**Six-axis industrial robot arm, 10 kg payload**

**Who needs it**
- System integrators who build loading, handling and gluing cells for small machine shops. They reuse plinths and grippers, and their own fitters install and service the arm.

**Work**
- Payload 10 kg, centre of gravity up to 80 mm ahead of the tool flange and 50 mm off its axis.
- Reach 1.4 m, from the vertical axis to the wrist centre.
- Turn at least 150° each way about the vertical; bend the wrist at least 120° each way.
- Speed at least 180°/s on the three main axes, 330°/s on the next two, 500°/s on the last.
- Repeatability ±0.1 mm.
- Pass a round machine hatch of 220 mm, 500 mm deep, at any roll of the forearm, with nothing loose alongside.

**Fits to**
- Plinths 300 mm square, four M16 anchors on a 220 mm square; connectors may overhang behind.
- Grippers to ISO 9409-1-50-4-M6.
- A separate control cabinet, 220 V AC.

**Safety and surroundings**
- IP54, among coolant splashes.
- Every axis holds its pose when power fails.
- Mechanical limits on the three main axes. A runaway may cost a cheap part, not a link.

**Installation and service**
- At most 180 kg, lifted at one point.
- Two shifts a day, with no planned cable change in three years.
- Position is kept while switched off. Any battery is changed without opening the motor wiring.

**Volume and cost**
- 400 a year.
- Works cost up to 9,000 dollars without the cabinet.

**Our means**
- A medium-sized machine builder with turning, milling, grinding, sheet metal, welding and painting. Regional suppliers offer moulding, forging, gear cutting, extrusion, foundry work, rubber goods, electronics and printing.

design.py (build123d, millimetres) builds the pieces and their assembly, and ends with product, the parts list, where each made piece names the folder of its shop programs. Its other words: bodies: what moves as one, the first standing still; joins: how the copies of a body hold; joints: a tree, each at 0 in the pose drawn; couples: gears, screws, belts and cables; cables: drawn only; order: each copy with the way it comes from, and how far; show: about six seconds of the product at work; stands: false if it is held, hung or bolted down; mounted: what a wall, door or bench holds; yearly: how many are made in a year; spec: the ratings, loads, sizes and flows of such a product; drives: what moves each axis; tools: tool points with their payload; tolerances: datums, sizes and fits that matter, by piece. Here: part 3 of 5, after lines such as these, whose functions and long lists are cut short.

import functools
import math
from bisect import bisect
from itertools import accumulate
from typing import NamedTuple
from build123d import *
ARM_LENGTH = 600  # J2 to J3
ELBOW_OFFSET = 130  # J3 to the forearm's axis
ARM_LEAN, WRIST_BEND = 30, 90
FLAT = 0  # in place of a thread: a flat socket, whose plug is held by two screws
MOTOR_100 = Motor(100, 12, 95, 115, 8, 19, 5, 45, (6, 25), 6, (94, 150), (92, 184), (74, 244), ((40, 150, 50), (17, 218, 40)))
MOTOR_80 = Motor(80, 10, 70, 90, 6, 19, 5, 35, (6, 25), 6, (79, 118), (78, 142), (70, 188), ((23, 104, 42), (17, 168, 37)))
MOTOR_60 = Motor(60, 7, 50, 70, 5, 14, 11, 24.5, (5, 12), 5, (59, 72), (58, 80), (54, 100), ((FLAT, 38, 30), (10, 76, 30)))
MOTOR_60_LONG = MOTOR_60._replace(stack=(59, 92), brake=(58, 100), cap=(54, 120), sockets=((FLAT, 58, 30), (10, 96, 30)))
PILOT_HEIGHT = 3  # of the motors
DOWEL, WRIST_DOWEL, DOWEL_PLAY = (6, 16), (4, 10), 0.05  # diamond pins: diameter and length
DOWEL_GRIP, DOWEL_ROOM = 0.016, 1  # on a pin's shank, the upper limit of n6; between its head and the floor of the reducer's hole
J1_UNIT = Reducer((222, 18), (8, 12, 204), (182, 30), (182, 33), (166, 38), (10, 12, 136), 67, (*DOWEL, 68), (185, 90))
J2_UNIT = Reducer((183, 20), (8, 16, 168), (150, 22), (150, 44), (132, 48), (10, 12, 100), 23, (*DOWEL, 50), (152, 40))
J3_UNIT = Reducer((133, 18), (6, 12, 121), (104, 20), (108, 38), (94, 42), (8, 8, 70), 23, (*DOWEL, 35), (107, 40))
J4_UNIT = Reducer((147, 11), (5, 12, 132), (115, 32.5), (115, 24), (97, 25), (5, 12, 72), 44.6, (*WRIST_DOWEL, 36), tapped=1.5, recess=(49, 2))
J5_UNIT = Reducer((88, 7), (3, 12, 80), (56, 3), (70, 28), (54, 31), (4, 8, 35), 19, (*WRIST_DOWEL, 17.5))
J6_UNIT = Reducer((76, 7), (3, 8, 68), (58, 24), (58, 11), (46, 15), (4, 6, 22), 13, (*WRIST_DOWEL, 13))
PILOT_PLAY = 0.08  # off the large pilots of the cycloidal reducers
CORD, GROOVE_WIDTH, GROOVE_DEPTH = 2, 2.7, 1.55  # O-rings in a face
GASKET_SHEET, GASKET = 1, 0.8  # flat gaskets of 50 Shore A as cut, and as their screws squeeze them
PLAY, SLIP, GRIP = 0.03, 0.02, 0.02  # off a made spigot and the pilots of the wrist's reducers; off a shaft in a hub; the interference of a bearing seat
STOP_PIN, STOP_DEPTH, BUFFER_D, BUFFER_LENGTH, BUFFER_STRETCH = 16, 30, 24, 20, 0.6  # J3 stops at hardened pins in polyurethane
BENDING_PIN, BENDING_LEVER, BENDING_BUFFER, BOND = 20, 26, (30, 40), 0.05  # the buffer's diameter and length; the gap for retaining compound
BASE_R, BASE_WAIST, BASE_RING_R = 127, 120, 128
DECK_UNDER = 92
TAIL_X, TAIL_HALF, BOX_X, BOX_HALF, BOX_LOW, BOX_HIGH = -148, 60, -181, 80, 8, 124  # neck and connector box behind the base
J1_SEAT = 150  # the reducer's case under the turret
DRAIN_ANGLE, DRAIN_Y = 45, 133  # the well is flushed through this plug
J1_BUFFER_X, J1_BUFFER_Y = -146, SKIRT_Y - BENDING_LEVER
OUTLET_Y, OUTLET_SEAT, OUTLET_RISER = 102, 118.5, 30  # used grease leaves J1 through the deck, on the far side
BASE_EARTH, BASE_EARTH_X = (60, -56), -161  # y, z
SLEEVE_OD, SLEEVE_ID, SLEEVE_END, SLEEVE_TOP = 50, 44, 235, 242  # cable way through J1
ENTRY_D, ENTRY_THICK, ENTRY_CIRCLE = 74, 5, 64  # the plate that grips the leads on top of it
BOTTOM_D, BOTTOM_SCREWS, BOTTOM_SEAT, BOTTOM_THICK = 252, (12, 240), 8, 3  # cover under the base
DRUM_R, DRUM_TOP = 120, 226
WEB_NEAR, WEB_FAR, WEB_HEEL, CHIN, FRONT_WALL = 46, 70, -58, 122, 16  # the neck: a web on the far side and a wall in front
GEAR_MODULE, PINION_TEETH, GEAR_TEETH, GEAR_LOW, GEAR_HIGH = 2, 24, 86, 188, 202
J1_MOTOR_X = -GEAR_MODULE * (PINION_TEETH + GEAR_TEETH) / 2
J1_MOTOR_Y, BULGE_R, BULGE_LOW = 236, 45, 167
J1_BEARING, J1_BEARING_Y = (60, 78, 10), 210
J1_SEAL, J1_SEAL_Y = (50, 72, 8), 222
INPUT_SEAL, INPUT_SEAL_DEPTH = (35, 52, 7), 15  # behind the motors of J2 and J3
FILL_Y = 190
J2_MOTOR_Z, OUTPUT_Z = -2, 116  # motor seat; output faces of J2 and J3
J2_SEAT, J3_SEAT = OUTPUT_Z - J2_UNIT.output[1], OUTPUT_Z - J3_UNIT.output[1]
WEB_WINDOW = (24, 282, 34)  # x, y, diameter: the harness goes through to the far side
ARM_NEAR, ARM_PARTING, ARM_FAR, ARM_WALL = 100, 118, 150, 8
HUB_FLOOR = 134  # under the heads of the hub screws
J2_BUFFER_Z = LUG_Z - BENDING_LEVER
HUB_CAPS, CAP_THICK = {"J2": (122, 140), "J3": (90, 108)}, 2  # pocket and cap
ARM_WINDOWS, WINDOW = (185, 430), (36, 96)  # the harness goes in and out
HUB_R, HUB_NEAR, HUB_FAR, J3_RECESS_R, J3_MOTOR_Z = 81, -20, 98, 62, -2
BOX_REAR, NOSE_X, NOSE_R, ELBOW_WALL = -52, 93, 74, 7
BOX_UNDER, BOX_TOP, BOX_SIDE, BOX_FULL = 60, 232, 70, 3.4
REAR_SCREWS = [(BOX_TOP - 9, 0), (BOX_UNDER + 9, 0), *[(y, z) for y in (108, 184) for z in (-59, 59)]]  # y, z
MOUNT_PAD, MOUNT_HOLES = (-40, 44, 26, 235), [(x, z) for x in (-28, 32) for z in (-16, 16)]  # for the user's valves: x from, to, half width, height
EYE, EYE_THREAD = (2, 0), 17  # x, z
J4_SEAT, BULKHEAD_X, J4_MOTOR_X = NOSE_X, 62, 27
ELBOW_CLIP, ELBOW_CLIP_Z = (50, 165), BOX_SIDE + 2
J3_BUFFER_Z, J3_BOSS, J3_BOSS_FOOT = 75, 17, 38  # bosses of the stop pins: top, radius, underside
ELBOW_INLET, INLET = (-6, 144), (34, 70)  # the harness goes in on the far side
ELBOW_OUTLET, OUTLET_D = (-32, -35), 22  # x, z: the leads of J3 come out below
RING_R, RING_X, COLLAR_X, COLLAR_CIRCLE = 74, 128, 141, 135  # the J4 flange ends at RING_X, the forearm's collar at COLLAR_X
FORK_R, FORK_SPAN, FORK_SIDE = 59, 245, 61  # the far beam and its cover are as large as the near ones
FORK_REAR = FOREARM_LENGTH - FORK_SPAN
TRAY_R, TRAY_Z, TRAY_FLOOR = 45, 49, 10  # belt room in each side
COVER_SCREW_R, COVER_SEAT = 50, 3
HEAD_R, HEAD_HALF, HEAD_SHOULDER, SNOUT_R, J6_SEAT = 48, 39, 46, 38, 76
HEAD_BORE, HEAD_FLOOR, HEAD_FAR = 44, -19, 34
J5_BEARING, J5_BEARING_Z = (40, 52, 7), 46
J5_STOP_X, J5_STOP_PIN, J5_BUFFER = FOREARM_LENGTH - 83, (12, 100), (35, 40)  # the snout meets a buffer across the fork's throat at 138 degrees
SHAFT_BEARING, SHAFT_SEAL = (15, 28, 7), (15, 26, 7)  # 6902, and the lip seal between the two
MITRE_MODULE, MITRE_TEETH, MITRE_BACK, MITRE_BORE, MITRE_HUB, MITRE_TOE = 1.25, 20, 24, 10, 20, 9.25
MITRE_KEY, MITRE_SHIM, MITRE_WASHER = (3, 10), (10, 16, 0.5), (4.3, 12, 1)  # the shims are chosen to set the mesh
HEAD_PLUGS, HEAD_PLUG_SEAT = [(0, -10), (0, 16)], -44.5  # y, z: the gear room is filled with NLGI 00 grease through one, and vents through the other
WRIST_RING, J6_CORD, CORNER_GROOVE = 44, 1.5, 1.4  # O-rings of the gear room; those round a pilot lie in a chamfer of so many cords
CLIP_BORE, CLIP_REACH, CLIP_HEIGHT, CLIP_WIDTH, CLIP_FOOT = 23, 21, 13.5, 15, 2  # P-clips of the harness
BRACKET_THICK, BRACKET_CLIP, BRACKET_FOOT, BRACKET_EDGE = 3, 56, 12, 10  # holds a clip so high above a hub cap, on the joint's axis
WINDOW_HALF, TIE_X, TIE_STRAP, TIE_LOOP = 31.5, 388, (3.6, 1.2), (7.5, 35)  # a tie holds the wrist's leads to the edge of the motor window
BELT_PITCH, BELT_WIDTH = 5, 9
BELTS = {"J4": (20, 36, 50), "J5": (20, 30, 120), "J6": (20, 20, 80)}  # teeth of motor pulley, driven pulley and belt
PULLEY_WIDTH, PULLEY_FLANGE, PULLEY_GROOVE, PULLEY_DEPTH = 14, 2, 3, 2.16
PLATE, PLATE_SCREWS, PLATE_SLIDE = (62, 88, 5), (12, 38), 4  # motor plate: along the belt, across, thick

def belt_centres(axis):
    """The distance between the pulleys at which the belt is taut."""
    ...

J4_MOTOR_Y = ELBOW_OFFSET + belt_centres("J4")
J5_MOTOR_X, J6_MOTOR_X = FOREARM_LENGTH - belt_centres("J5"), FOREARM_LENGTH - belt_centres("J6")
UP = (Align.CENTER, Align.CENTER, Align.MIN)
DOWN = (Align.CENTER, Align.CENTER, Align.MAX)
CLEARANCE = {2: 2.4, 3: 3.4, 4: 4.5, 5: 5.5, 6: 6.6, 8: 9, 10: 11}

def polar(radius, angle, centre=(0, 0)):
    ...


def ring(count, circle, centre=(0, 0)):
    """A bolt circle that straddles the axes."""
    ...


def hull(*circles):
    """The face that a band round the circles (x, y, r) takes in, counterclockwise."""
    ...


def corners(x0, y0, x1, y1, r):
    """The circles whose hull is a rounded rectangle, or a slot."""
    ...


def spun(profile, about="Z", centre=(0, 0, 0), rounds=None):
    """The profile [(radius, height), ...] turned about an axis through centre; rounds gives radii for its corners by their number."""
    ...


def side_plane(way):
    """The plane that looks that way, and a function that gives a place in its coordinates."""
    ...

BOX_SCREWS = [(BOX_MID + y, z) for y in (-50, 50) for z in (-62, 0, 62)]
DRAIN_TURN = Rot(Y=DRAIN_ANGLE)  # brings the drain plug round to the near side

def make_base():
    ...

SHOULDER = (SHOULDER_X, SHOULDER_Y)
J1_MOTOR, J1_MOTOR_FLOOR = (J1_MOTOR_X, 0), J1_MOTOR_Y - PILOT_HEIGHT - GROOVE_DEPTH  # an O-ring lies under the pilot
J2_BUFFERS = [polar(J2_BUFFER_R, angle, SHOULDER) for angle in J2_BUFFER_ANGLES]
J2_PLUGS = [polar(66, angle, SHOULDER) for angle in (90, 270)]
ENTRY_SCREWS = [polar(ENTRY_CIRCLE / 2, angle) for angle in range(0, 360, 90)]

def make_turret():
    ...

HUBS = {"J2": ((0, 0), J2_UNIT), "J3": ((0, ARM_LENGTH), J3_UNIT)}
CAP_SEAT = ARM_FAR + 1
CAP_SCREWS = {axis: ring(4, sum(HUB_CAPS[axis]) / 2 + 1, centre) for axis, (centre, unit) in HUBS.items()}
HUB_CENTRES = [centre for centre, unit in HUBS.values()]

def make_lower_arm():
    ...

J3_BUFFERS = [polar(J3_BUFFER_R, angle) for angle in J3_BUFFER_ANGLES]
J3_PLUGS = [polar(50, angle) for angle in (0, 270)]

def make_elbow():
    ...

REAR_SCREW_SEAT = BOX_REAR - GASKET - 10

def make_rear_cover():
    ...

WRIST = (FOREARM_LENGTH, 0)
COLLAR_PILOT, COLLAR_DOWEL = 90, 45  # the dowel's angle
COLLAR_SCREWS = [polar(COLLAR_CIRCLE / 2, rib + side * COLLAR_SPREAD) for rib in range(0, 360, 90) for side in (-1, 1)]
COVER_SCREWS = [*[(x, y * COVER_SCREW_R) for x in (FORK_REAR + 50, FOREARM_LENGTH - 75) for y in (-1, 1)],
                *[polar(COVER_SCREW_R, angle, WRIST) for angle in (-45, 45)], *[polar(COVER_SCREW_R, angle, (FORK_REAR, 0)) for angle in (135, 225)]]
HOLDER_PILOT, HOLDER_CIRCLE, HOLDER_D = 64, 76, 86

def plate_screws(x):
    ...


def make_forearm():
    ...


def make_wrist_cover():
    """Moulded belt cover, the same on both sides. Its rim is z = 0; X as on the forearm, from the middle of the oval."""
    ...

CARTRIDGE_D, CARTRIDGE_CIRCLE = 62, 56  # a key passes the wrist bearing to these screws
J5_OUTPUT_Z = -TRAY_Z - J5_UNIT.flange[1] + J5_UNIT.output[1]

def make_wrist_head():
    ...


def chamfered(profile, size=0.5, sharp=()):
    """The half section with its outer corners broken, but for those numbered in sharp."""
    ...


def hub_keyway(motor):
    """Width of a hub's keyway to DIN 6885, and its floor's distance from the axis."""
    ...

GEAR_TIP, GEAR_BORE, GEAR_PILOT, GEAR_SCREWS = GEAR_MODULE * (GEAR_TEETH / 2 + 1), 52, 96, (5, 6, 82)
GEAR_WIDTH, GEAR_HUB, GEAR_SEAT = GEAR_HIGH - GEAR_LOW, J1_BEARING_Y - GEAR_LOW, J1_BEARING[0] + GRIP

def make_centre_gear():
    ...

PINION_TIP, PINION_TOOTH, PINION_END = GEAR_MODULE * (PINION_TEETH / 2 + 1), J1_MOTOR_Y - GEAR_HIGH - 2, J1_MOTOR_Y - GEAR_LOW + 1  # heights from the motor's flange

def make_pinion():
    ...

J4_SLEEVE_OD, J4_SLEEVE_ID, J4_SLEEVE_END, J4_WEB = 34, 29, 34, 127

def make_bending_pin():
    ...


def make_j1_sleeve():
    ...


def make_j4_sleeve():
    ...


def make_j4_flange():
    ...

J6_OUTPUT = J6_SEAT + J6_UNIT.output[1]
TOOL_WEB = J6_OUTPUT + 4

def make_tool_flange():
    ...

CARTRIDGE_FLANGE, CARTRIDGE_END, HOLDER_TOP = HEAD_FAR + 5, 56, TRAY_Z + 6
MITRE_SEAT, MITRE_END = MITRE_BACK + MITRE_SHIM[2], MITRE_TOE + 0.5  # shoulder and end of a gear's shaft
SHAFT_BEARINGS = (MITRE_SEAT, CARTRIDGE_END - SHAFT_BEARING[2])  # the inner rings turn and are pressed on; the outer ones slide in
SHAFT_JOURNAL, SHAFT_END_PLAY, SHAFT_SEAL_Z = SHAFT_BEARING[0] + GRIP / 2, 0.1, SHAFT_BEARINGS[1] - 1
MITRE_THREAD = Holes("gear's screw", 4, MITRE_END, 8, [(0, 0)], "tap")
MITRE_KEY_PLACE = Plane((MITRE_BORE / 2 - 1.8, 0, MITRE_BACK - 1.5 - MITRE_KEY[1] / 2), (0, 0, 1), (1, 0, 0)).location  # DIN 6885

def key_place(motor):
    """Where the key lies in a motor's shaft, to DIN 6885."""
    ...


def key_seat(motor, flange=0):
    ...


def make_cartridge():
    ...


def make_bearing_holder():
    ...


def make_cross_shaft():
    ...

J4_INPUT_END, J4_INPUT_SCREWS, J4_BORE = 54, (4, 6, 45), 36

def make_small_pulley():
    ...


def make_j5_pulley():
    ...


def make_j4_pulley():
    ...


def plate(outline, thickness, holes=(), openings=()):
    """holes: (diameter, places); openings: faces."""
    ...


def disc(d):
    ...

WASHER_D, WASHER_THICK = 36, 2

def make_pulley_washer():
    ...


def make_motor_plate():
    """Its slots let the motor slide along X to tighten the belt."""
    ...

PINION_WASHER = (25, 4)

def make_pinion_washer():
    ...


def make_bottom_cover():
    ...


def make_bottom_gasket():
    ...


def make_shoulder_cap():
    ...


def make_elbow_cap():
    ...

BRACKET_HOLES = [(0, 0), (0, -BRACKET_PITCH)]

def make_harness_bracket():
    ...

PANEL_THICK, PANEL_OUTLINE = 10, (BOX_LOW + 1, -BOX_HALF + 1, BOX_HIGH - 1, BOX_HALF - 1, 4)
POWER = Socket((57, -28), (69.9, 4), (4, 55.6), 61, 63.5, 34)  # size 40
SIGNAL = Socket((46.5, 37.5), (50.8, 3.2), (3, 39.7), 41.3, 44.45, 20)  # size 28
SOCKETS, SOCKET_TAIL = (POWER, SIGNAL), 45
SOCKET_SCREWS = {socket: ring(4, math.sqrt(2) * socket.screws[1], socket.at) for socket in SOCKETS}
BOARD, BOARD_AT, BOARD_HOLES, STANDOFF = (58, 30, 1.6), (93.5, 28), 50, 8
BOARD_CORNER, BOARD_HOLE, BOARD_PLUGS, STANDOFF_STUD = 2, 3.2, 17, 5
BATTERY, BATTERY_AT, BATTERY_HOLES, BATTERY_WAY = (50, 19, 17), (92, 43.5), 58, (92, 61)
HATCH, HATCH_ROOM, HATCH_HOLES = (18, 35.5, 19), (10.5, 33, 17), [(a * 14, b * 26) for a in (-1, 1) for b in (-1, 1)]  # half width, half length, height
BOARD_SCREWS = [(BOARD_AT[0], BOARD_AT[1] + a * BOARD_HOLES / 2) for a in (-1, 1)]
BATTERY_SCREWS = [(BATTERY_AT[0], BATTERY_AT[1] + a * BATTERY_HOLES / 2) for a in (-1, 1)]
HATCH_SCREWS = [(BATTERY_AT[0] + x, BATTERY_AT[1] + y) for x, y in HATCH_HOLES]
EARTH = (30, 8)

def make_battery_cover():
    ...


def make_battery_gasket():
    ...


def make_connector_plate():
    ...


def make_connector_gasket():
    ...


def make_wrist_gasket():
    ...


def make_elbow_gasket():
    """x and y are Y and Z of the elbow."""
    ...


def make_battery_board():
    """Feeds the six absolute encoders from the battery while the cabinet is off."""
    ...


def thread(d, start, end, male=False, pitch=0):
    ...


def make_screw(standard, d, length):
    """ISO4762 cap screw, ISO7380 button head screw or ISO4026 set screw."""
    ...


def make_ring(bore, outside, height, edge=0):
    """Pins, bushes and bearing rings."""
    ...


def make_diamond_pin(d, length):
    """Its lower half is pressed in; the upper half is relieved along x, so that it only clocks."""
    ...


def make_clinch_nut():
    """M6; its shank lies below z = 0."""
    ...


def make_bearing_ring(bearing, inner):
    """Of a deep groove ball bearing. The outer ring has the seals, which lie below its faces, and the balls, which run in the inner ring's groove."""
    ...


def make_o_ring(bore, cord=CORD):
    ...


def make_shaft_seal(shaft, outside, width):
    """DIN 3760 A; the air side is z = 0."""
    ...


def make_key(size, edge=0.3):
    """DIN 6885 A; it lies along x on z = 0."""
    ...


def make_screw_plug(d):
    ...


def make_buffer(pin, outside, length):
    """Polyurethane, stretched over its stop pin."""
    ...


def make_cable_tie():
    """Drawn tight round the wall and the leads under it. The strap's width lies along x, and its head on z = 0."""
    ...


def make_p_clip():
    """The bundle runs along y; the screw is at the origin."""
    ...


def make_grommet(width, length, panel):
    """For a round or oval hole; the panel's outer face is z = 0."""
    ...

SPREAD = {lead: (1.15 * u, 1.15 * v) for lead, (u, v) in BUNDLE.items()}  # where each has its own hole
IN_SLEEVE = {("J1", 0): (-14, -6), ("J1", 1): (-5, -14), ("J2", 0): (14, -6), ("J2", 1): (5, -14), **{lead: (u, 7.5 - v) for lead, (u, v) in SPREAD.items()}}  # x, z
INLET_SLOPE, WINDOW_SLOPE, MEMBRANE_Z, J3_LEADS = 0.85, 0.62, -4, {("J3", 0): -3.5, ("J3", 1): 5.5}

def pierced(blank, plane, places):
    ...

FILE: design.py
@functools.cache
def make_turret_entry():
    """Screwed onto the turret, it closes the top of the J1 sleeve and grips each lead, so that they turn with the turret."""
    with BuildPart() as entry:
        add(plate(disc(ENTRY_D), ENTRY_THICK, [(CLEARANCE[4], ENTRY_SCREWS)]))
        Cylinder(SLEEVE_OD / 2 + 0.8, 4, align=DOWN)
    return pierced(entry.part, Plane.XY, {lead: (x, -z) for lead, (x, z) in IN_SLEEVE.items()})


@functools.cache
def make_slanted_entry(size, wall, slope, side):
    """A grommet with a membrane, which the bundle passes on a slant toward +y, with its thickest lead on the +y side if side is 1, on the -y side if it is -1."""
    with BuildPart() as entry:
        add(make_grommet(*size, wall))
        with BuildSketch(Plane.XY.offset(MEMBRANE_Z)):
            SlotOverall(size[1] - 2, size[0] - 2, rotation=90)
        extrude(amount=1.25, both=True)
    return pierced(entry.part, Plane((0, 0, MEMBRANE_Z), (0, side * slope, side), (0, 1, -slope)), SPREAD)


@functools.cache
def make_lead_bush():
    return pierced(make_ring(0, OUTLET_D + 0.6, 15, 0.8), Plane.XY, {lead: (x, 0) for lead, x in J3_LEADS.items()})


# ---------------------------------------------------------------- servo motors
PLUG_PITCH = {40: 1.5, 23: 1, 17: 1, 10: 0.75}
FLAT_PLUG, FLAT_NOSE, FLAT_EAR, FLAT_SCREWS, FLAT_OUTLET = (22, 13, 12.5), (10, 8, 4), 4, 19, (22, 0, 7)  # its two M2 screws stand so far apart


def flat_nose(gap=0):
    """The insert of a flat socket; a cut corner keys it."""
    with BuildPart() as nose:
        Box(FLAT_NOSE[0] + 2 * gap, FLAT_NOSE[1] + 2 * gap, FLAT_NOSE[2] + gap, align=UP)
        chamfer(nose.edges().filter_by(Axis.Z).sort_by(Axis((0, 0, 0), (1, 1, 0)))[-1], 2)
    return nose.part


def socket_place(motor, socket, outlet=(0, -1, 0)):
    d, along, height = motor.sockets[socket]
    return Plane((height, 0, -along), outlet, (1, 0, 0)).location


@functools.cache
def make_motor_case(motor):
    (flats, length), (brake, middle), (cap, end) = motor.stack, motor.brake, motor.cap
    with BuildPart() as case:
        with BuildSketch() as flange:
            Rectangle(motor.frame, motor.frame)
            chamfer(flange.vertices(), 0.04 * motor.frame)
            with Locations(*ring(4, motor.circle)):
                Circle(CLEARANCE[motor.screw] / 2, mode=Mode.SUBTRACT)
        extrude(amount=-motor.flange)
        Cylinder(motor.pilot / 2, PILOT_HEIGHT, align=UP)
        chamfer(case.edges().group_by(Axis.Z)[-1], 0.5)
        for start, stop, less in ((motor.flange, 0.3 * length, 0), (0.3 * length, 0.8 * length, 2),
                                  (0.8 * length, length, 0)):  # end shields and stator, cut back for the screws
            with BuildSketch(Plane.XY.offset(-start)):
                Rectangle(flats - less, flats - less)
                Rectangle(*[motor.circle - 1.7 * motor.screw - 2 - less] * 2, rotation=45, mode=Mode.INTERSECT)
            extrude(amount=start - stop)
        add(spun([(0, -length), (brake / 2, -length), (brake / 2, -middle), (cap / 2, -middle), (cap / 2 - 1, -end), (0, -end)],
                 rounds={2: 1.5, 4: 0.06 * cap}))  # brake and encoder
        for socket, (d, along, height) in enumerate(motor.sockets):
            if d != FLAT:
                add(spun([(0, 20), (d / 2 + 2, 20), (d / 2 + 2, height), (d / 2, height), (d / 2, height + 0.4 * d), (0, height + 0.4 * d)], "X", (0, 0, -along)))
                continue
            with Locations(socket_place(motor, socket)):
                Box(FLAT_PLUG[0], FLAT_SCREWS + 7, 10, align=DOWN)
                add(flat_nose())
                with GridLocations(0, FLAT_SCREWS, 1, 2):
                    Cylinder(1, 5, align=DOWN, mode=Mode.SUBTRACT)
        add(spun(rotor_profile(motor, 0.3)), mode=Mode.SUBTRACT)
    return case.part


def rotor_profile(motor, gap=0):
    neck, core, back = motor.shaft / 2 + 2 + gap, 0.27 * motor.frame + gap, 8 - motor.stack[1] - gap
    return [(0, back), (core, back), (core, gap - motor.flange), (neck, gap - motor.flange), (neck, motor.shoulder), (0, motor.shoulder)]


def end_thread(motor):
    return 2.5 * motor.end_screw + 1


def shaft_end(motor):
    """The keyed and tapped end beyond a shaft's shoulder, in the motor's coordinates."""
    r, hole, floor = motor.shaft / 2, motor.end_screw / 2, motor.nose - end_thread(motor)
    return spun([(0, motor.shoulder), (r, motor.shoulder), (r, motor.nose - 0.4), (r - 0.4, motor.nose), (hole, motor.nose), (hole, floor), (0, floor)]) - key_seat(motor)


@functools.cache
def make_motor_shaft(motor):
    with BuildPart() as shaft:
        add(spun(rotor_profile(motor)))
        add(shaft_end(motor))
    return shaft.part


@functools.cache
def make_motor_plug(d):
    """Keyed angle plug with a coupling nut; it goes onto its socket along z, and the lead leaves toward +x."""
    with BuildPart() as plug:
        add(spun([(d / 2, 0), (0.6 * d + 1, 0), (0.6 * d + 1, 0.45 * d), (d / 2, 0.5 * d), (d / 2, 1.3 * d), (0, 1.3 * d), (0, 0.45 * d), (d / 2, 0.45 * d)],
                 rounds={4: 0.15 * d}))
        add(spun([(0, 0), (0.36 * d, 0), (0.36 * d, 0.8 * d), (0.4 * d, 0.8 * d), (0.4 * d, 1.2 * d), (0.3 * d, 1.3 * d), (0, 1.3 * d)], "X", (0, 0, 0.88 * d)))
    return plug.part


@functools.cache
def make_flat_plug():
    """Power plug of the small motors, with the same axes."""
    with BuildPart() as plug:
        Box(*FLAT_PLUG, align=UP)
        fillet(plug.edges().filter_by(Axis.Z), 2)
        add(plate(hull((0, -FLAT_SCREWS / 2, 3.5), (0, FLAT_SCREWS / 2, 3.5)), FLAT_EAR, [(CLEARANCE[2], [(0, y * FLAT_SCREWS / 2) for y in (-1, 1)])]))
        add(spun([(0, 8), (5, 8), (5, FLAT_OUTLET[0] - 1), (4, FLAT_OUTLET[0]), (0, FLAT_OUTLET[0])], "X", (0, 0, FLAT_OUTLET[2])))
        add(flat_nose(0.1), mode=Mode.SUBTRACT)
    return plug.part


# ---------------------------------------------------------------- reducers
def output_floor(unit):
    return 5 - unit.pilot[1] if unit.pilot[1] > 10 else 2


def o_ring_groove(bore, face, way):
    r = (bore + CORD) / 2
    return spun([(r - GROOVE_WIDTH / 2, face), (r + GROOVE_WIDTH / 2, face), (r + GROOVE_WIDTH / 2, face + way * GROOVE_DEPTH),
                 (r - GROOVE_WIDTH / 2, face + way * GROOVE_DEPTH)])


@functools.cache
def make_reducer_case(unit):
    (flange, thick), (pilot, depth), (body, top), (screw, count, circle) = unit.flange, unit.pilot, unit.body, unit.case_screws
    pilot, body = (pilot - PILOT_PLAY, body) if unit.rings else (pilot - PLAY, body - PLAY)
    room, floor, bore = unit.output[0] / 2 + 0.3, output_floor(unit) - 0.3, (unit.bore if unit.bore != J2_UNIT.bore else INPUT_SEAL[0] + 1) / 2
    with BuildPart() as case:
        add(spun(chamfered([(bore, -depth), (pilot / 2, -depth), (pilot / 2, 0), (flange / 2, 0), (flange / 2, thick), (body / 2, thick),
                            (body / 2, top), (room, top), (room, floor), (bore, floor)], sharp=(0, 7, 9))))
        with Locations(*ring(count, circle)):
            Cylinder(CLEARANCE[screw] / 2, thick, align=UP, mode=Mode.SUBTRACT)
        if unit.rings:
            add(o_ring_groove(unit.rings[0], 0, 1), mode=Mode.SUBTRACT)
    return case.part


def output_threads(unit):
    (screw, count, circle), face = unit.output_screws, unit.output[1]
    return [thread(screw, (x, y, face), (x, y, face - unit.tapped * screw)) for x, y in ring(count, circle)]


@functools.cache
def make_reducer_output(unit):
    (outside, face), (screw, count, circle), floor = unit.output, unit.output_screws, output_floor(unit)
    outside -= PILOT_PLAY if unit.rings else PLAY
    with BuildPart() as output:
        add(spun(chamfered([(unit.bore / 2, floor), (outside / 2, floor), (outside / 2, face), (unit.bore / 2, face)], sharp=(0, 1, 3))))
        with Locations(*[(x, y, face) for x, y in ring(count, circle)]):
            Cylinder(screw / 2, unit.tapped * screw, align=DOWN, mode=Mode.SUBTRACT)
        if unit.recess:
            with Locations((0, 0, face)):
                Cylinder(unit.recess[0] / 2, unit.recess[1], align=DOWN, mode=Mode.SUBTRACT)
        if unit.rings:
            add(o_ring_groove(unit.rings[1], face, -1), mode=Mode.SUBTRACT)
        with Locations((unit.dowel[2], 0, face)):
            Cylinder(unit.dowel[0] / 2, unit.dowel[1] / 2, align=DOWN, mode=Mode.SUBTRACT)
    return output.part


J1_INPUT_FACE = J1_SEAT - GEAR_LOW - 2
J4_INPUT_FACE, INPUT_TAPPED = -39.5, {4: 4.5, 5: 9}
END_SCREW, SEAL_RING = 80, (6.2, 10, 1)  # through the input gears of J2 and J3; the copper ring under its head keeps the grease from the motor


def flanged_input(screws, face):
    screw, count, circle = screws
    return [thread(screw, (x, y, face), (x, y, face + INPUT_TAPPED[screw])) for x, y in ring(count, circle)]


@functools.cache
def make_hollow_input(unit, face, end, bore, screws):
    """Hollow input shaft of the J1 and J4 reducers, with a tapped end for gear or pulley."""
    r, back, top = unit.bore / 2 - 0.3, -unit.pilot[1] - 0.5, unit.output[1] + (1 if unit.recess else -2)
    with BuildPart() as shaft:
        add(spun(chamfered([(bore / 2, face), ((end - SLIP) / 2, face), ((end - SLIP) / 2, back), (r, back), (r, top), (bore / 2, top)], 0.3)))
        with Locations(*[(x, y, face) for x, y in ring(*screws[1:])]):
            Cylinder(screws[0] / 2, INPUT_TAPPED[screws[0]], align=UP, mode=Mode.SUBTRACT)
    return shaft.part


def input_gear_end(motor):
    return motor.nose + END_SCREW - 14


@functools.cache
def make_input_gear(motor, unit, seat):
    """Input gear of a cycloidal reducer, in its motor's coordinates; its teeth lie inside the unit. A cone to DIN 3760 leads it into the seal."""
    hub, stem, end = INPUT_SEAL[0] / 2, unit.bore / 2 - 0.3, input_gear_end(motor)
    step = seat - J2_MOTOR_Z + output_floor(unit) - 1
    width, floor = hub_keyway(motor)
    with BuildPart() as gear:
        add(spun([(motor.shaft / 2, motor.shoulder), (hub - 1, motor.shoulder), (hub, motor.shoulder + 2), (hub, step - 5), (hub - 2, step),
                  (stem, step), (stem, end), (3.3, end), (3.3, motor.nose + 1), (motor.shaft / 2, motor.nose + 1)]))
        Box(floor, width, motor.nose + 1, align=(Align.MIN, Align.CENTER, Align.MIN), mode=Mode.SUBTRACT)
    return gear.part


@functools.cache
def make_j5_input():
    """In the coordinates of a motor that would stand on the belt room's floor."""
    with BuildPart() as shaft:
        add(spun([(0, -18), (J5_UNIT.bore / 2 - 0.3, -18), (J5_UNIT.bore / 2 - 0.3, MOTOR_60.shoulder), (0, MOTOR_60.shoulder)]))
        add(shaft_end(MOTOR_60))
    return shaft.part


@functools.cache
def make_j6_input():
    """Heights are X of the wrist head."""
    stub, hole, floor = (MITRE_BORE - SLIP) / 2, MITRE_THREAD.d / 2, MITRE_END + MITRE_THREAD.depth
    with BuildPart() as shaft:
        add(spun([(0, floor), (hole, floor), (hole, MITRE_END), (stub - 0.4, MITRE_END), (stub, MITRE_END + 0.4), (stub, MITRE_SEAT), (SHAFT_BEARING[0] / 2, MITRE_SEAT),
                  (SHAFT_BEARING[0] / 2, J6_SEAT - J6_UNIT.pilot[1] - 1), (J6_UNIT.bore / 2 - 0.3, J6_SEAT - J6_UNIT.pilot[1] - 1),
                  (J6_UNIT.bore / 2 - 0.3, J6_OUTPUT - 2), (0, J6_OUTPUT - 2)]))
        add(make_key(MITRE_KEY, 0).moved(MITRE_KEY_PLACE), mode=Mode.SUBTRACT)
    return shaft.part

# ---------------------------------------------------------------- wrist drive
@functools.cache
def make_mitre_gear():
    """Its cone's tip is the origin; a tooth and the keyway lie toward +x."""
    r, m, toe = MITRE_MODULE * MITRE_TEETH / 2, MITRE_MODULE, 0.68
    lean = math.sqrt(0.5)
    flank = [(-1.5, 1.02), (-0.6, 0.92), (0, 0.74), (0.5, 0.53), (1, 0.28)]  # height over the pitch cone and half the thickness, in modules
    heel = [(r + h * m * lean, side * w * m, r - h * m * lean) for side in (1, -1) for h, w in flank[::side]]
    root = (r - 1.25 * m * lean, r + 1.25 * m * lean)
    with BuildPart() as gear:
        add(spun([(MITRE_BORE / 2, MITRE_TOE), (MITRE_TOE * root[0] / root[1], MITRE_TOE), root, (MITRE_HUB / 2, root[1] + root[0] - MITRE_HUB / 2),
                  (MITRE_HUB / 2, MITRE_BACK), (MITRE_BORE / 2, MITRE_BACK)]))
        with PolarLocations(0, MITRE_TEETH):
            add(Solid.make_loft([Wire.make_polygon([Vector(p) * f for p in heel]) for f in (toe + 0.01, 0.99)], ruled=True))
        Box(MITRE_BORE / 2 + 1.4, MITRE_KEY[0], MITRE_BACK, align=(Align.MIN, Align.CENTER, Align.MIN), mode=Mode.SUBTRACT)
    return gear.part


def belt_point(axis, s, h=0):
    """The point s along the belt, clockwise from the top of the motor's pulley, and h outside the pitch line."""
    r1, r2 = (n * BELT_PITCH / (2 * math.pi) for n in BELTS[axis][:2])
    centres = belt_centres(axis)
    a = math.asin((r1 - r2) / centres)
    run, wrap = centres * math.cos(a), r2 * (math.pi - 2 * a)
    if s < run:
        return (r1 + h) * math.sin(a) + s * math.cos(a), (r1 + h) * math.cos(a) - s * math.sin(a)
    if s < run + wrap:
        return polar(r2 + h, math.degrees(math.pi / 2 - a - (s - run) / r2), (centres, 0))
    s -= run + wrap
    if s < run:
        return centres + (r2 + h) * math.sin(a) - s * math.cos(a), -(r2 + h) * math.cos(a) - s * math.sin(a)
    return polar(r1 + h, math.degrees(a - math.pi / 2 - (s - run) / r1))


def belt_phase(axis, driven):
    """The angle, on one of the pulleys, of a tooth of the belt."""
    x0 = belt_centres(axis) * driven
    teeth = [belt_point(axis, (k + 0.5) * BELT_PITCH) for k in range(BELTS[axis][2])]
    x, y = (max if driven else min)(teeth)
    return math.degrees(math.atan2(y, x - x0))


@functools.cache
def make_belt(axis):
    """The motor's pulley is at the origin, the driven one on +x."""
    half = [(0.58, -2.5), (1.07, -2.18), (1.44, -1.54), (1.7, -0.572)]
    inside = [belt_point(axis, (k + 0.5) * BELT_PITCH + u, h) for k in range(BELTS[axis][2]) for u, h in [(-u, h) for u, h in half[::-1]] + half]
    r1, r2 = (n * BELT_PITCH / (2 * math.pi) + 1.17 for n in BELTS[axis][:2])
    with BuildPart() as belt:
        back = hull((0, 0, r1), (belt_centres(axis), 0, r2))
        extrude(Face(back.outer_wire(), [Wire.make_polygon(inside)]).moved(Pos(Z=-BELT_WIDTH / 2)), amount=BELT_WIDTH, dir=(0, 0, 1))
    return belt.part


# ---------------------------------------------------------------- in the base
def socket_flange(socket, thickness):
    half, (screw, pitch) = socket.flange[0] / 2, socket.screws
    return plate(hull(*corners(-half, -half, half, half, 4)), thickness, [(CLEARANCE[screw], ring(4, math.sqrt(2) * pitch)), (socket.body, [(0, 0)])])


@functools.cache
def make_socket_gasket(socket):
    return socket_flange(socket, GASKET_SHEET)


@functools.cache
def make_panel_socket(socket):
    """Keyed multi-pole socket; its flange seats on z = 0, and its leads leave toward -z through a clamp."""
    body, nose, clamp, thick = socket.body / 2, socket.nose / 2, socket.clamp / 2, socket.flange[1]
    with BuildPart() as shell:
        add(socket_flange(socket, thick))
        add(spun([(0, -SOCKET_TAIL), (clamp, -SOCKET_TAIL), (clamp, -24), (body, -20), (body, thick), (nose, thick), (nose, 22), (nose - 3, 22), (nose - 3, 8), (0, 8)]))
        with Locations((nose - 3.5, 0, 8)):
            Box(2, 3, 14, align=UP)
    return shell.part


@functools.cache
def make_battery():
    with BuildPart() as box:
        Box(*BATTERY, align=UP)
        fillet(box.edges().filter_by(Axis.X).group_by(Axis.Z)[-1], 5)
        with BuildSketch():
            SlotCenterToCenter(BATTERY_HOLES, 7)
            with GridLocations(BATTERY_HOLES, 0, 2, 1):
                Circle(CLEARANCE[3] / 2, mode=Mode.SUBTRACT)
        extrude(amount=3)
    return box.part


@functools.cache
def make_standoff():
    with BuildPart() as standoff:
        Cylinder(3.245, STANDOFF, align=UP)
        chamfer(standoff.edges().filter_by(GeomType.CIRCLE), 0.44)
        with BuildSketch():
            RegularPolygon(2.75, 6, major_radius=False, rotation=30)
        extrude(amount=STANDOFF, mode=Mode.INTERSECT)
        Cylinder(1.5, STANDOFF_STUD, align=DOWN)
        with Locations((0, 0, STANDOFF)):
            Cylinder(1.5, STANDOFF - 2, align=DOWN, mode=Mode.SUBTRACT)
    return standoff.part


@functools.cache
def make_earth_tag():
    with BuildPart() as tag:
        with BuildSketch():
            Circle(4)
            Rectangle(12, 4, align=(Align.MIN, Align.CENTER))
            Circle(2.15, mode=Mode.SUBTRACT)
        extrude(amount=1)
        add(spun([(0, 7), (2, 7), (2, 15), (0, 15)], "X", (0, 0, 2.2)))
    return tag.part


# ================================================================ where the pieces stand
def facing(frame, way, height, place=(0, 0)):
    """The place on a side of that frame, with z looking out of it."""
    plane, spot = side_plane(way)
    return frame * plane.location * Pos(*spot(*place), int(way[0] + "1") * height)


def pattern(frame, way, height, places):
    return [facing(frame, way, height, place) for place in places]


def case_screws(unit, frame):
    return pattern(frame, "+Z", unit.flange[1], ring(*unit.case_screws[1:]))


def motor_screws(motor, frame):
    return pattern(frame, "-Z", -motor.flange, ring(4, motor.circle))


def output_dowel(unit, carrier):
    """The shank is pressed into the link with retaining compound, by a hollow punch that stops on the link's face; the head slips into the reducer's output."""
    d, length, radius = unit.dowel
    return carrier * Pos(radius, 0, unit.output[1] + length / 2 + DOWEL_ROOM) * Rot(X=180)


SIDE = Plane((0, 0, 0), (-1, 0, 0), (0, 1, 0)).location  # base and turret
ARM = SIDE * Pos(*SHOULDER) * Rot(Z=ARM_LEAN)
ELBOW = ARM * Pos(0, ARM_LENGTH)
FOREARM = ELBOW * Pos(0, ELBOW_OFFSET)
FORK = FOREARM * Pos(*WRIST)
HEAD = FORK * Rot(Z=-WRIST_BEND)
SNOUT, NOSE = facing(HEAD, "+X", 0), facing(FOREARM, "+X", 0)  # z along J6, and along J4
PANEL = facing(SIDE, "+X", BOX_X - GASKET - PANEL_THICK)

J1_CASE, J2_CASE, J3_CASE = facing(SIDE, "-Y", J1_SEAT), SIDE * Pos(*SHOULDER, J2_SEAT), ELBOW * Pos(Z=J3_SEAT)
J4_CASE, J5_CASE, J6_CASE = NOSE * Pos(Z=J4_SEAT), FORK * Pos(Z=-TRAY_Z - J5_UNIT.flange[1]), SNOUT * Pos(Z=J6_SEAT)
J2_CARRIER, J5_CARRIER = J2_CASE * Rot(Z=ARM_LEAN), J5_CASE * Rot(Z=-WRIST_BEND)
CYCLOIDALS = [(J1_UNIT, J1_CASE, J1_CASE), (J2_UNIT, J2_CASE, J2_CARRIER), (J3_UNIT, J3_CASE, J3_CASE)]
CASE_RINGS = [case * Pos(Z=GROOVE_DEPTH / 2) for unit, case, carrier in CYCLOIDALS]
OUTPUT_RINGS = [carrier * Pos(Z=unit.output[1] - GROOVE_DEPTH / 2) for unit, case, carrier in CYCLOIDALS]
DOWELS = [output_dowel(unit, carrier) for unit, case, carrier in CYCLOIDALS]
WRIST_DOWELS = [output_dowel(J4_UNIT, J4_CASE), output_dowel(J5_UNIT, J5_CARRIER), output_dowel(J6_UNIT, J6_CASE),
                NOSE * Rot(Z=COLLAR_DOWEL) * Pos(COLLAR_CIRCLE / 2, 0, RING_X - WRIST_DOWEL[1] / 2)]
WRIST_RINGS = [HEAD * Pos(Z=J5_OUTPUT_Z + GROOVE_DEPTH / 2), HEAD * Pos(Z=HEAD_FAR - CORD / 2)]
GEAR = facing(SIDE, "+Y", GEAR_LOW)

# Each belt's frame has its origin on the motor's flange, x toward the driven pulley and z along the motor's shaft.
BELT_FRAMES = {"J4": ELBOW * Plane((J4_MOTOR_X, J4_MOTOR_Y, 0), (0, -1, 0), (1, 0, 0)).location,
               "J5": facing(FOREARM, "-Z", -TRAY_Z, (J5_MOTOR_X, 0)), "J6": facing(FOREARM, "+Z", TRAY_Z, (J6_MOTOR_X, 0))}
BELT_Z = MOTOR_60.shoulder + (PULLEY_WIDTH + PULLEY_FLANGE) / 2
DRIVEN = {axis: frame * Pos(belt_centres(axis), 0) * Rot(Z=belt_phase(axis, True)) for axis, frame in BELT_FRAMES.items()}
MOTORS = {"J1": SIDE * Plane((J1_MOTOR_X, J1_MOTOR_Y, 0), (0, 0, -1), (0, -1, 0)).location,
          "J2": SIDE * Pos(*SHOULDER, J2_MOTOR_Z) * Rot(Z=-90), "J3": ELBOW * Pos(Z=J3_MOTOR_Z) * Rot(Z=180),
          "J4": BELT_FRAMES["J4"], "J5": BELT_FRAMES["J5"], "J6": BELT_FRAMES["J6"] * Rot(Z=180)}
ROTORS = {**MOTORS, "J1": MOTORS["J1"] * Rot(Z=180 / PINION_TEETH), **{axis: frame * Rot(Z=belt_phase(axis, False)) for axis, frame in BELT_FRAMES.items()}}
FRAMES = {"J1": MOTOR_100, "J2": MOTOR_100, "J3": MOTOR_80, "J4": MOTOR_60_LONG, "J5": MOTOR_60, "J6": MOTOR_60}
OUTLETS = {"J1": ((0, 0, 1), (0, 1, 0)), "J2": ((0, 0, 1), (0, -1, 0)), "J3": ((0, 0, 1), (0, -1, 0)),
           "J4": [(0, -1, 0)] * 2, "J5": [(0, -1, 0)] * 2, "J6": [(0, -1, 0)] * 2}  # of the power and the encoder plug
PLUGS = {(axis, socket): MOTORS[axis] * socket_place(FRAMES[axis], socket, OUTLETS[axis][socket]) for axis in MOTORS for socket in (0, 1)}
PLUG_SIZES = {(axis, socket): FRAMES[axis].sockets[socket][0] for axis, socket in PLUGS}
FLAT_PLUGS = [PLUGS[axis, 0] for axis in BELTS]
KEYED = [*(ROTORS[axis] for axis in BELTS), DRIVEN["J6"], DRIVEN["J5"]]  # shafts with a pulley on a key
J4_INPUT = DRIVEN["J4"] * Pos(Z=J4_SEAT - J4_MOTOR_X)
J4_PULLEY = J4_INPUT * Pos(Z=J4_INPUT_FACE) * Rot(X=180)
CROSS = DRIVEN["J6"] * Pos(Z=-TRAY_Z)
J6_INPUT = SNOUT * Rot(Z=180 / MITRE_TEETH - belt_phase("J6", True) - WRIST_BEND)
MITRES = (CROSS, J6_INPUT)

WRIST_SIDES = [facing(FOREARM, way, int(way[0] + "1") * FORK_SIDE, (FORK_REAR + FORK_SPAN / 2, 0)) for way in ("-Z", "+Z")]
CAPS = [ARM * Pos(*centre, CAP_SEAT) for centre, unit in HUBS.values()]
BRACKETS = [cap * Pos(Z=CAP_THICK) * Rot(Z=turn) for cap, turn in zip(CAPS, (0, 180))]
UPRIGHT = Plane((CLIP_HEIGHT, -CLIP_REACH, BRACKET_CLIP), (0, -1, 0), (-1, 0, 0)).location  # where a clip sits on its bracket
CLIPS = [*(bracket * UPRIGHT for bracket in BRACKETS), ELBOW * Pos(*ELBOW_CLIP, ELBOW_CLIP_Z) * Rot(Z=90)]
ARM_ENTRIES = [ARM * Pos(0, y, ARM_FAR) * Rot(Z=turn) for y, turn in zip(ARM_WINDOWS, (0, 180))]
BENDING_STOPS = [facing(SIDE, "+Y", J1_BUFFER_Y, (J1_BUFFER_X, 0)), *pattern(SIDE, "+Z", J2_BUFFER_Z, J2_BUFFERS)]
BUFFERS, J5_STOP = pattern(ELBOW, "+Z", J3_BUFFER_Z, J3_BUFFERS), FOREARM * Pos(J5_STOP_X, 0)
GREASE_PLUGS = [facing(SIDE, "-Z", 2 - DRUM_R, (0, FILL_Y)), *pattern(SIDE, "-Z", J2_MOTOR_Z, J2_PLUGS), *pattern(ELBOW, "-Z", J3_MOTOR_Z, J3_PLUGS),
                facing(SIDE, "+Z", OUTLET_SEAT, (0, OUTLET_Y)), *pattern(HEAD, "-X", HEAD_PLUG_SEAT, HEAD_PLUGS)]
BLANKS = [*pattern(ARM, "-Z", ARM_PARTING + 1, HUB_CENTRES), *pattern(ELBOW, "+Y", MOUNT_PAD[3] - 0.5, MOUNT_HOLES)]  # threads that open into grease or the J4 drive
DRAIN = facing(SIDE * DRAIN_TURN.inverse(), "-Z", 1.5 - BASE_RING_R, (0, DRAIN_Y))
BOARD_PLACE = PANEL * Pos(*BOARD_AT, PANEL_THICK + STANDOFF) * Rot(Z=90)
BATTERY_PLACE = facing(PANEL, "-Z", 0, BATTERY_AT)
EARTH_TAGS = [PANEL * Pos(*EARTH, PANEL_THICK), facing(SIDE, "-X", BASE_EARTH_X, BASE_EARTH)]
TIE = FOREARM * Pos(TIE_X, WINDOW_HALF, TRAY_Z)
CAP, BUTTON, SET = "ISO4762", "ISO7380", "ISO4026"


if __name__ == "__main__":
    assembly = Compound(children=[
        SIDE * make_base(),  # Base-1
        facing(SIDE, "+Y", DECK_UNDER) * make_j1_sleeve(),  # J1 cable sleeve-1
        DRAIN * make_screw_plug(16),  # Drain plug-1
        facing(SIDE, "-Y", BOTTOM_SEAT) * make_bottom_gasket(),  # Bottom gasket-1
        facing(SIDE, "-Y", BOTTOM_SEAT - GASKET) * make_bottom_cover(),  # Bottom cover-1
        *[at * make_screw(BUTTON, 5, 10) for at in pattern(SIDE, "-Y", BOTTOM_SEAT - GASKET - BOTTOM_THICK, ring(*BOTTOM_SCREWS))],  # Bottom cover screw
        PANEL * make_connector_plate(),  # Connector plate-1
        PANEL * Pos(Z=PANEL_THICK) * make_connector_gasket(),  # Connector gasket-1
        *[at * make_screw(CAP, 5, 20) for at in pattern(PANEL, "-Z", 0, BOX_SCREWS)],  # Connector plate screw
        facing(PANEL, "-Z", 0, POWER.at) * make_socket_gasket(POWER),  # Power socket gasket-1
        facing(PANEL, "-Z", 0, SIGNAL.at) * make_socket_gasket(SIGNAL),  # Socket gasket-1
        facing(PANEL, "-Z", -GASKET, POWER.at) * make_panel_socket(POWER),  # Power socket-1
        facing(PANEL, "-Z", -GASKET, SIGNAL.at) * make_panel_socket(SIGNAL),  # Signal socket-1
        *[at * make_screw(CAP, 4, 10) for at in pattern(PANEL, "-Z", -GASKET - POWER.flange[1], SOCKET_SCREWS[POWER])],  # Power socket screw
        *[at * make_screw(CAP, 3, 8) for at in pattern(PANEL, "-Z", -GASKET - SIGNAL.flange[1], SOCKET_SCREWS[SIGNAL])],  # Socket screw
        BATTERY_PLACE * Rot(Z=90) * make_battery(),  # Encoder battery-1
        *[at * make_screw(CAP, 3, 8) for at in pattern(PANEL, "-Z", -3, BATTERY_SCREWS)],  # Battery screw
        BATTERY_PLACE * make_battery_gasket(),  # Battery gasket-1
        BATTERY_PLACE * Pos(Z=GASKET) * make_battery_cover(),  # Battery cover-1
        *[at * make_screw(CAP, 3, 25) for at in pattern(PANEL, "-Z", -GASKET - HATCH[2], HATCH_SCREWS)],  # Battery cover screw
        *[at * make_standoff() for at in pattern(PANEL, "+Z", PANEL_THICK, BOARD_SCREWS)],  # Standoff
        BOARD_PLACE * make_battery_board(),  # Battery board-1
        *[at * make_screw(CAP, 3, 6) for at in pattern(PANEL, "+Z", PANEL_THICK + STANDOFF + BOARD[2], BOARD_SCREWS)],  # Board screw
        *[at * make_earth_tag() for at in EARTH_TAGS],  # Earth tag
        *[at * Pos(Z=1) * make_screw(CAP, 4, 6) for at in EARTH_TAGS],  # Earth screw

        SIDE * make_turret(),  # Turret-1
        J1_CASE * make_reducer_case(J1_UNIT),  # J1 reducer case-1
        J1_CASE * make_reducer_output(J1_UNIT),  # J1 reducer output-1
        J1_CASE * make_hollow_input(J1_UNIT, J1_INPUT_FACE, GEAR_PILOT, GEAR_BORE, GEAR_SCREWS),  # J1 reducer input-1
        *[at * make_screw(CAP, 8, 30) for at in case_screws(J1_UNIT, J1_CASE)],  # J1 case screw
        *[at * make_screw(CAP, 10, 35) for at in pattern(SIDE, "-Y", DECK_UNDER, ring(*J1_UNIT.output_screws[1:]))],  # J1 output screw
        CASE_RINGS[0] * make_o_ring(J1_UNIT.rings[0]),  # J1 case O-ring-1
        OUTPUT_RINGS[0] * make_o_ring(J1_UNIT.rings[1]),  # J1 output O-ring-1
        GEAR * make_centre_gear(),  # Centre gear-1
        *[at * make_screw(CAP, 5, 20) for at in pattern(GEAR, "+Z", GEAR_WIDTH, ring(*GEAR_SCREWS[1:]))],  # Centre gear screw
        GEAR * Pos(Z=GEAR_HUB) * make_bearing_ring(J1_BEARING, True),  # Gear bearing inner ring-1
        GEAR * Pos(Z=GEAR_HUB) * make_bearing_ring(J1_BEARING, False),  # Gear bearing outer ring-1
        facing(SIDE, "-Y", J1_SEAL_Y + J1_SEAL[2]) * make_shaft_seal(*J1_SEAL),  # Sleeve seal-1
        facing(SIDE, "+Y", SLEEVE_TOP) * make_turret_entry(),  # Turret cable entry-1
        SIDE * Pos(*WEB_WINDOW[:2], WEB_FAR) * make_grommet(WEB_WINDOW[2], WEB_WINDOW[2], WEB_FAR - WEB_NEAR),  # Turret grommet-1
        *[at * make_screw(CAP, 4, 10) for at in pattern(SIDE, "+Y", SLEEVE_TOP + ENTRY_THICK, ENTRY_SCREWS)],  # Cable entry screw
        facing(SIDE, "+Y", J1_MOTOR_FLOOR + GROOVE_DEPTH / 2, J1_MOTOR) * make_o_ring(J1_UNIT.rings[1]),  # J1 motor O-ring-1
        ROTORS["J1"] * make_pinion(),  # Pinion-1
        ROTORS["J1"] * Pos(Z=PINION_END) * make_pinion_washer(),  # Pinion washer-1
        ROTORS["J1"] * Pos(Z=PINION_END + PINION_WASHER[1]) * make_screw(CAP, 6, 20),  # Pinion screw-1
        *[MOTORS[axis] * make_motor_case(MOTOR_100) for axis in ("J1", "J2")],  # Main motor
        *[ROTORS[axis] * make_motor_shaft(MOTOR_100) for axis in ("J1", "J2")],  # Main motor shaft
        *[at * make_screw(CAP, 8, 25) for axis in ("J1", "J2") for at in motor_screws(MOTOR_100, MOTORS[axis])],  # Main motor screw

        J2_CASE * make_reducer_case(J2_UNIT),  # J2 reducer case-1
        J2_CARRIER * make_reducer_output(J2_UNIT),  # J2 reducer output-1
        ROTORS["J2"] * make_input_gear(MOTOR_100, J2_UNIT, J2_SEAT),  # J2 reducer input-1
        *[at * make_screw(CAP, 8, 35) for at in case_screws(J2_UNIT, J2_CASE)],  # J2 case screw
        *[at * make_screw(CAP, 10, 35) for at in pattern(ARM, "+Z", HUB_FLOOR, ring(*J2_UNIT.output_screws[1:]))],  # J2 output screw
        CASE_RINGS[1] * make_o_ring(J2_UNIT.rings[0]),  # J2 case O-ring-1
        ARM * make_lower_arm(),  # Lower arm-1
        CAPS[0] * make_shoulder_cap(),  # Shoulder cap-1
        CAPS[1] * make_elbow_cap(),  # Elbow cap-1
        *[at * make_screw(BUTTON, 4, 10) for axis in HUBS for at in pattern(ARM, "+Z", CAP_SEAT + CAP_THICK, CAP_SCREWS[axis])],  # Hub cap screw
        *[at * make_slanted_entry(WINDOW, ARM_WALL, WINDOW_SLOPE, -1) for at in ARM_ENTRIES],  # Arm grommet
        *[at * make_harness_bracket() for at in BRACKETS],  # Harness bracket
        *[at * make_screw(CAP, 6, 20) for bracket in BRACKETS for at in pattern(bracket, "+Z", BRACKET_THICK, BRACKET_HOLES)],  # Bracket screw
        *[facing(clip, "-Z", -BRACKET_THICK) * make_clinch_nut() for clip in CLIPS[:2]],  # Clinch nut

        ELBOW * make_elbow(),  # Elbow housing-1
        J3_CASE * make_reducer_case(J3_UNIT),  # J3 reducer case-1
        J3_CASE * make_reducer_output(J3_UNIT),  # J3 reducer output-1
        ROTORS["J3"] * make_input_gear(MOTOR_80, J3_UNIT, J3_SEAT),  # J3 reducer input-1
        *[at * make_screw(CAP, 6, 30) for at in case_screws(J3_UNIT, J3_CASE)],  # J3 case screw
        *[at * make_screw(CAP, 8, 30) for at in pattern(ELBOW, "+Z", HUB_FLOOR, ring(*J3_UNIT.output_screws[1:]))],  # J3 output screw
        CASE_RINGS[2] * make_o_ring(J3_UNIT.rings[0]),  # J3 case O-ring-1
        MOTORS["J3"] * make_motor_case(MOTOR_80),  # Elbow motor-1
        ROTORS["J3"] * make_motor_shaft(MOTOR_80),  # Elbow motor shaft-1
        *[at * make_screw(CAP, 6, 20) for at in motor_screws(MOTOR_80, MOTORS["J3"])],  # Elbow motor screw
        *[at * make_o_ring(J2_UNIT.rings[1]) for at in OUTPUT_RINGS[1:]],  # Output O-ring
        *[MOTORS[axis] * Pos(Z=INPUT_SEAL_DEPTH - INPUT_SEAL[2]) * make_shaft_seal(*INPUT_SEAL) for axis in HUBS],  # Input seal
        *[ROTORS[axis] * Pos(Z=input_gear_end(FRAMES[axis])) * make_ring(*SEAL_RING) for axis in HUBS],  # Sealing ring
        *[ROTORS[axis] * Pos(Z=input_gear_end(FRAMES[axis]) + SEAL_RING[2]) * make_screw(CAP, 6, END_SCREW) for axis in HUBS],  # Input gear screw
        *[ROTORS[axis] * key_place(FRAMES[axis]) * make_key(MOTOR_100.key) for axis in ("J1", "J2", "J3")],  # Motor key
        *[at * make_diamond_pin(*DOWEL) for at in DOWELS],  # Output dowel
        *[at * make_screw_plug(10) for at in GREASE_PLUGS],  # Grease plug
        *[at * make_bending_pin() for at in BENDING_STOPS],  # Bending stop pin
        *[at * make_buffer(BENDING_PIN, *BENDING_BUFFER) for at in BENDING_STOPS],  # Large stop buffer
        *[at * make_buffer(STOP_PIN, BUFFER_D, BUFFER_LENGTH) for at in BUFFERS],  # Stop buffer
        *[at * Pos(Z=-STOP_DEPTH) * make_ring(0, STOP_PIN, STOP_DEPTH + BUFFER_LENGTH, 1) for at in BUFFERS],  # Stop pin
        *[at * make_screw(SET, 6, 8) for at in BLANKS],  # Blanking screw
        facing(ELBOW, "+Y", MOUNT_PAD[3] - 0.5, EYE) * make_screw(SET, 10, 10),  # Eye blank-1
        *[at * make_p_clip() for at in CLIPS],  # Harness clip
        *[at * Pos(Z=CLIP_FOOT) * make_screw(CAP, 6, 20) for at in CLIPS],  # Clip screw, thread lock
        ELBOW * Pos(*ELBOW_INLET, BOX_SIDE) * Rot(Z=90) * make_slanted_entry(INLET, ELBOW_WALL + 0.5, INLET_SLOPE, 1),  # Elbow cable entry-1
        facing(ELBOW, "+Y", BOX_UNDER + 1, ELBOW_OUTLET) * make_lead_bush(),  # Lead bush-1
        facing(ELBOW, "+X", BOX_REAR - GASKET) * make_elbow_gasket(),  # Elbow gasket-1
        ELBOW * make_rear_cover(),  # Elbow cover-1
        *[at * make_screw(CAP, 5, 20) for at in pattern(ELBOW, "-X", REAR_SCREW_SEAT, REAR_SCREWS)],  # Elbow cover screw

        J4_CASE * make_reducer_case(J4_UNIT),  # J4 reducer case-1
        J4_CASE * make_reducer_output(J4_UNIT),  # J4 reducer output-1
        J4_INPUT * make_hollow_input(J4_UNIT, J4_INPUT_FACE, J4_INPUT_END, J4_BORE, J4_INPUT_SCREWS),  # J4 reducer input-1
        *[at * make_screw(CAP, 5, 20) for at in case_screws(J4_UNIT, J4_CASE)],  # J4 case screw
        *[at * make_screw(CAP, 5, 16) for at in pattern(NOSE, "+Z", J4_WEB, ring(*J4_UNIT.output_screws[1:]))],  # J4 output screw
        J4_PULLEY * make_j4_pulley(),  # J4 pulley-1
        *[at * make_screw(CAP, 4, 18) for at in pattern(J4_PULLEY, "+Z", PULLEY_WIDTH, ring(*J4_INPUT_SCREWS[1:]))],  # J4 pulley screw
        NOSE * make_j4_flange(),  # J4 flange-1
        facing(NOSE, "-Z", J4_WEB) * make_j4_sleeve(),  # J4 cable sleeve-1
        FOREARM * make_forearm(),  # Forearm-1
        *[at * make_screw(CAP, 6, 30) for at in pattern(NOSE, "+Z", COLLAR_X, COLLAR_SCREWS)],  # Collar screw
        *[at * make_diamond_pin(*WRIST_DOWEL) for at in WRIST_DOWELS],  # Wrist dowel
        MOTORS["J4"] * make_motor_case(MOTOR_60_LONG),  # Forearm motor-1
        ROTORS["J4"] * make_motor_shaft(MOTOR_60_LONG),  # Forearm motor shaft-1
        *[MOTORS[axis] * make_motor_case(MOTOR_60) for axis in ("J5", "J6")],  # Wrist motor
        *[ROTORS[axis] * make_motor_shaft(MOTOR_60) for axis in ("J5", "J6")],  # Wrist motor shaft
        *[at * make_screw(CAP, 5, 12) for axis in BELTS for at in motor_screws(MOTOR_60, MOTORS[axis])],  # Wrist motor screw
        *[frame * make_motor_plate() for frame in BELT_FRAMES.values()],  # Motor plate
        *[at * make_screw(CAP, 5, 16) for at in pattern(BELT_FRAMES["J4"], "-Z", 0, plate_screws(0))],  # J4 plate screw
        *[at * make_screw(CAP, 5, 12) for axis in ("J5", "J6") for at in pattern(BELT_FRAMES[axis], "+Z", PLATE[2], plate_screws(0))],  # Wrist plate screw
        *[at * Pos(Z=MOTOR_60.shoulder) * make_small_pulley() for at in KEYED[:4]],  # Small pulley
        KEYED[4] * Pos(Z=MOTOR_60.shoulder) * make_j5_pulley(),  # J5 pulley-1
        *[at * key_place(MOTOR_60) * make_key(MOTOR_60.key) for at in KEYED],  # Pulley key
        *[at * Pos(Z=MOTOR_60.shoulder + PULLEY_WIDTH) * make_pulley_washer() for at in KEYED],  # Pulley washer
        *[at * Pos(Z=MOTOR_60.shoulder + PULLEY_WIDTH + WASHER_THICK) * make_screw(BUTTON, 5, 12) for at in KEYED],  # Pulley screw, thread lock
        BELT_FRAMES["J4"] * Pos(Z=BELT_Z) * make_belt("J4"),  # J4 belt-1
        BELT_FRAMES["J5"] * Pos(Z=BELT_Z) * make_belt("J5"),  # J5 belt-1
        BELT_FRAMES["J6"] * Pos(Z=BELT_Z) * make_belt("J6"),  # J6 belt-1
        J5_STOP * Pos(Z=-J5_STOP_PIN[1] / 2) * make_ring(0, *J5_STOP_PIN, 1),  # J5 stop pin-1
        J5_STOP * Pos(Z=-J5_BUFFER[1] / 2) * make_buffer(J5_STOP_PIN[0], *J5_BUFFER),  # J5 stop buffer-1
        TIE * make_cable_tie(),  # Cable tie-1
        *[at * make_wrist_gasket() for at in WRIST_SIDES],  # Wrist gasket
        WRIST_SIDES[0] * Pos(Z=GASKET) * make_wrist_cover(),  # J5 belt cover-1
        WRIST_SIDES[1] * Pos(Z=GASKET) * make_wrist_cover(),  # J6 belt cover-1

        *[at * make_screw(CAP, 4, 12) for way in ("-Z", "+Z") for at in pattern(FOREARM, way, int(way[0] + "1") * (FORK_SIDE + GASKET + COVER_SEAT), COVER_SCREWS)],  # Belt cover screw

        HEAD * make_wrist_head(),  # Wrist head-1
        J5_CASE * make_reducer_case(J5_UNIT),  # J5 reducer case-1
        J5_CARRIER * make_reducer_output(J5_UNIT),  # J5 reducer output-1
        DRIVEN["J5"] * make_j5_input(),  # J5 reducer input-1
        *[at * make_screw(CAP, 3, 12) for at in pattern(J5_CASE, "-Z", 0, ring(*J5_UNIT.case_screws[1:]))],  # J5 case screw
        *[at * make_screw(CAP, 4, 12) for at in pattern(HEAD, "+Z", HEAD_FLOOR, ring(*J5_UNIT.output_screws[1:]))],  # J5 output screw
        HEAD * make_cartridge(),  # Bearing cartridge-1
        *[at * make_screw(CAP, 3, 12) for at in pattern(HEAD, "+Z", CARTRIDGE_FLANGE, ring(6, CARTRIDGE_CIRCLE))],  # Cartridge screw
        FORK * Pos(Z=J5_BEARING_Z) * make_bearing_ring(J5_BEARING, True),  # Wrist bearing inner ring-1
        FORK * Pos(Z=J5_BEARING_Z) * make_bearing_ring(J5_BEARING, False),  # Wrist bearing outer ring-1
        FORK * make_bearing_holder(),  # Bearing holder-1
        *[at * make_screw(CAP, 4, 12) for at in pattern(FORK, "+Z", HOLDER_TOP, ring(6, HOLDER_CIRCLE))],  # Holder screw
        CROSS * make_cross_shaft(),  # Cross shaft-1
        *[CROSS * Pos(Z=z) * make_bearing_ring(SHAFT_BEARING, True) for z in SHAFT_BEARINGS],  # Shaft bearing inner ring
        *[CROSS * Pos(Z=z) * make_bearing_ring(SHAFT_BEARING, False) for z in SHAFT_BEARINGS],  # Shaft bearing outer ring
        facing(CROSS, "-Z", SHAFT_SEAL_Z) * make_shaft_seal(*SHAFT_SEAL),  # Cross shaft seal-1
        *[at * make_o_ring(WRIST_RING) for at in WRIST_RINGS],  # Wrist O-ring
        *[at * make_mitre_gear() for at in MITRES],  # Mitre gear
        *[at * Pos(Z=MITRE_BACK) * make_ring(*MITRE_SHIM) for at in MITRES],  # Mitre gear shim
        *[at * MITRE_KEY_PLACE * make_key(MITRE_KEY, 0.2) for at in MITRES],  # Mitre gear key
        *[facing(at, "-Z", MITRE_TOE) * make_ring(*MITRE_WASHER) for at in MITRES],  # Mitre gear washer
        *[facing(at, "-Z", MITRE_TOE - MITRE_WASHER[2]) * make_screw(BUTTON, 4, 8) for at in MITRES],  # Mitre gear screw
        J6_CASE * Pos(Z=-J6_CORD / 2) * make_o_ring(J6_UNIT.pilot[0], J6_CORD),  # J6 case O-ring-1
        J6_CASE * make_reducer_case(J6_UNIT),  # J6 reducer case-1
        J6_CASE * make_reducer_output(J6_UNIT),  # J6 reducer output-1
        J6_INPUT * make_j6_input(),  # J6 reducer input-1
        *[at * make_screw(CAP, 3, 12) for at in case_screws(J6_UNIT, J6_CASE)],  # J6 case screw
        SNOUT * make_tool_flange(),  # Tool flange-1
        *[at * make_screw(CAP, 4, 10) for at in pattern(SNOUT, "+Z", TOOL_WEB, ring(*J6_UNIT.output_screws[1:]))],  # J6 output screw

        *[at * make_motor_plug(40) for lead, at in PLUGS.items() if PLUG_SIZES[lead] == 40],  # Large plug
        PLUGS["J3", 0] * make_motor_plug(23),  # Elbow power plug-1
        *[at * make_motor_plug(17) for lead, at in PLUGS.items() if PLUG_SIZES[lead] == 17],  # Medium plug
        *[at * make_motor_plug(10) for lead, at in PLUGS.items() if PLUG_SIZES[lead] == 10],  # Small plug
        *[at * make_flat_plug() for at in FLAT_PLUGS],  # Flat plug
        *[at * Pos(0, side * FLAT_SCREWS / 2, FLAT_EAR) * make_screw(CAP, 2, 8) for at in FLAT_PLUGS for side in (-1, 1)],  # Flat plug screw
    ])


# ================================================================ the product
def world(frame, point=(0, 0, 0)):
    return [round(v, 2) for v in (frame * Pos(*point)).position]


def heading(frame, way=(0, 0, 1)):
    return [round(v, 6) for v in ((frame * Pos(*way)).position - frame.position).normalized()]
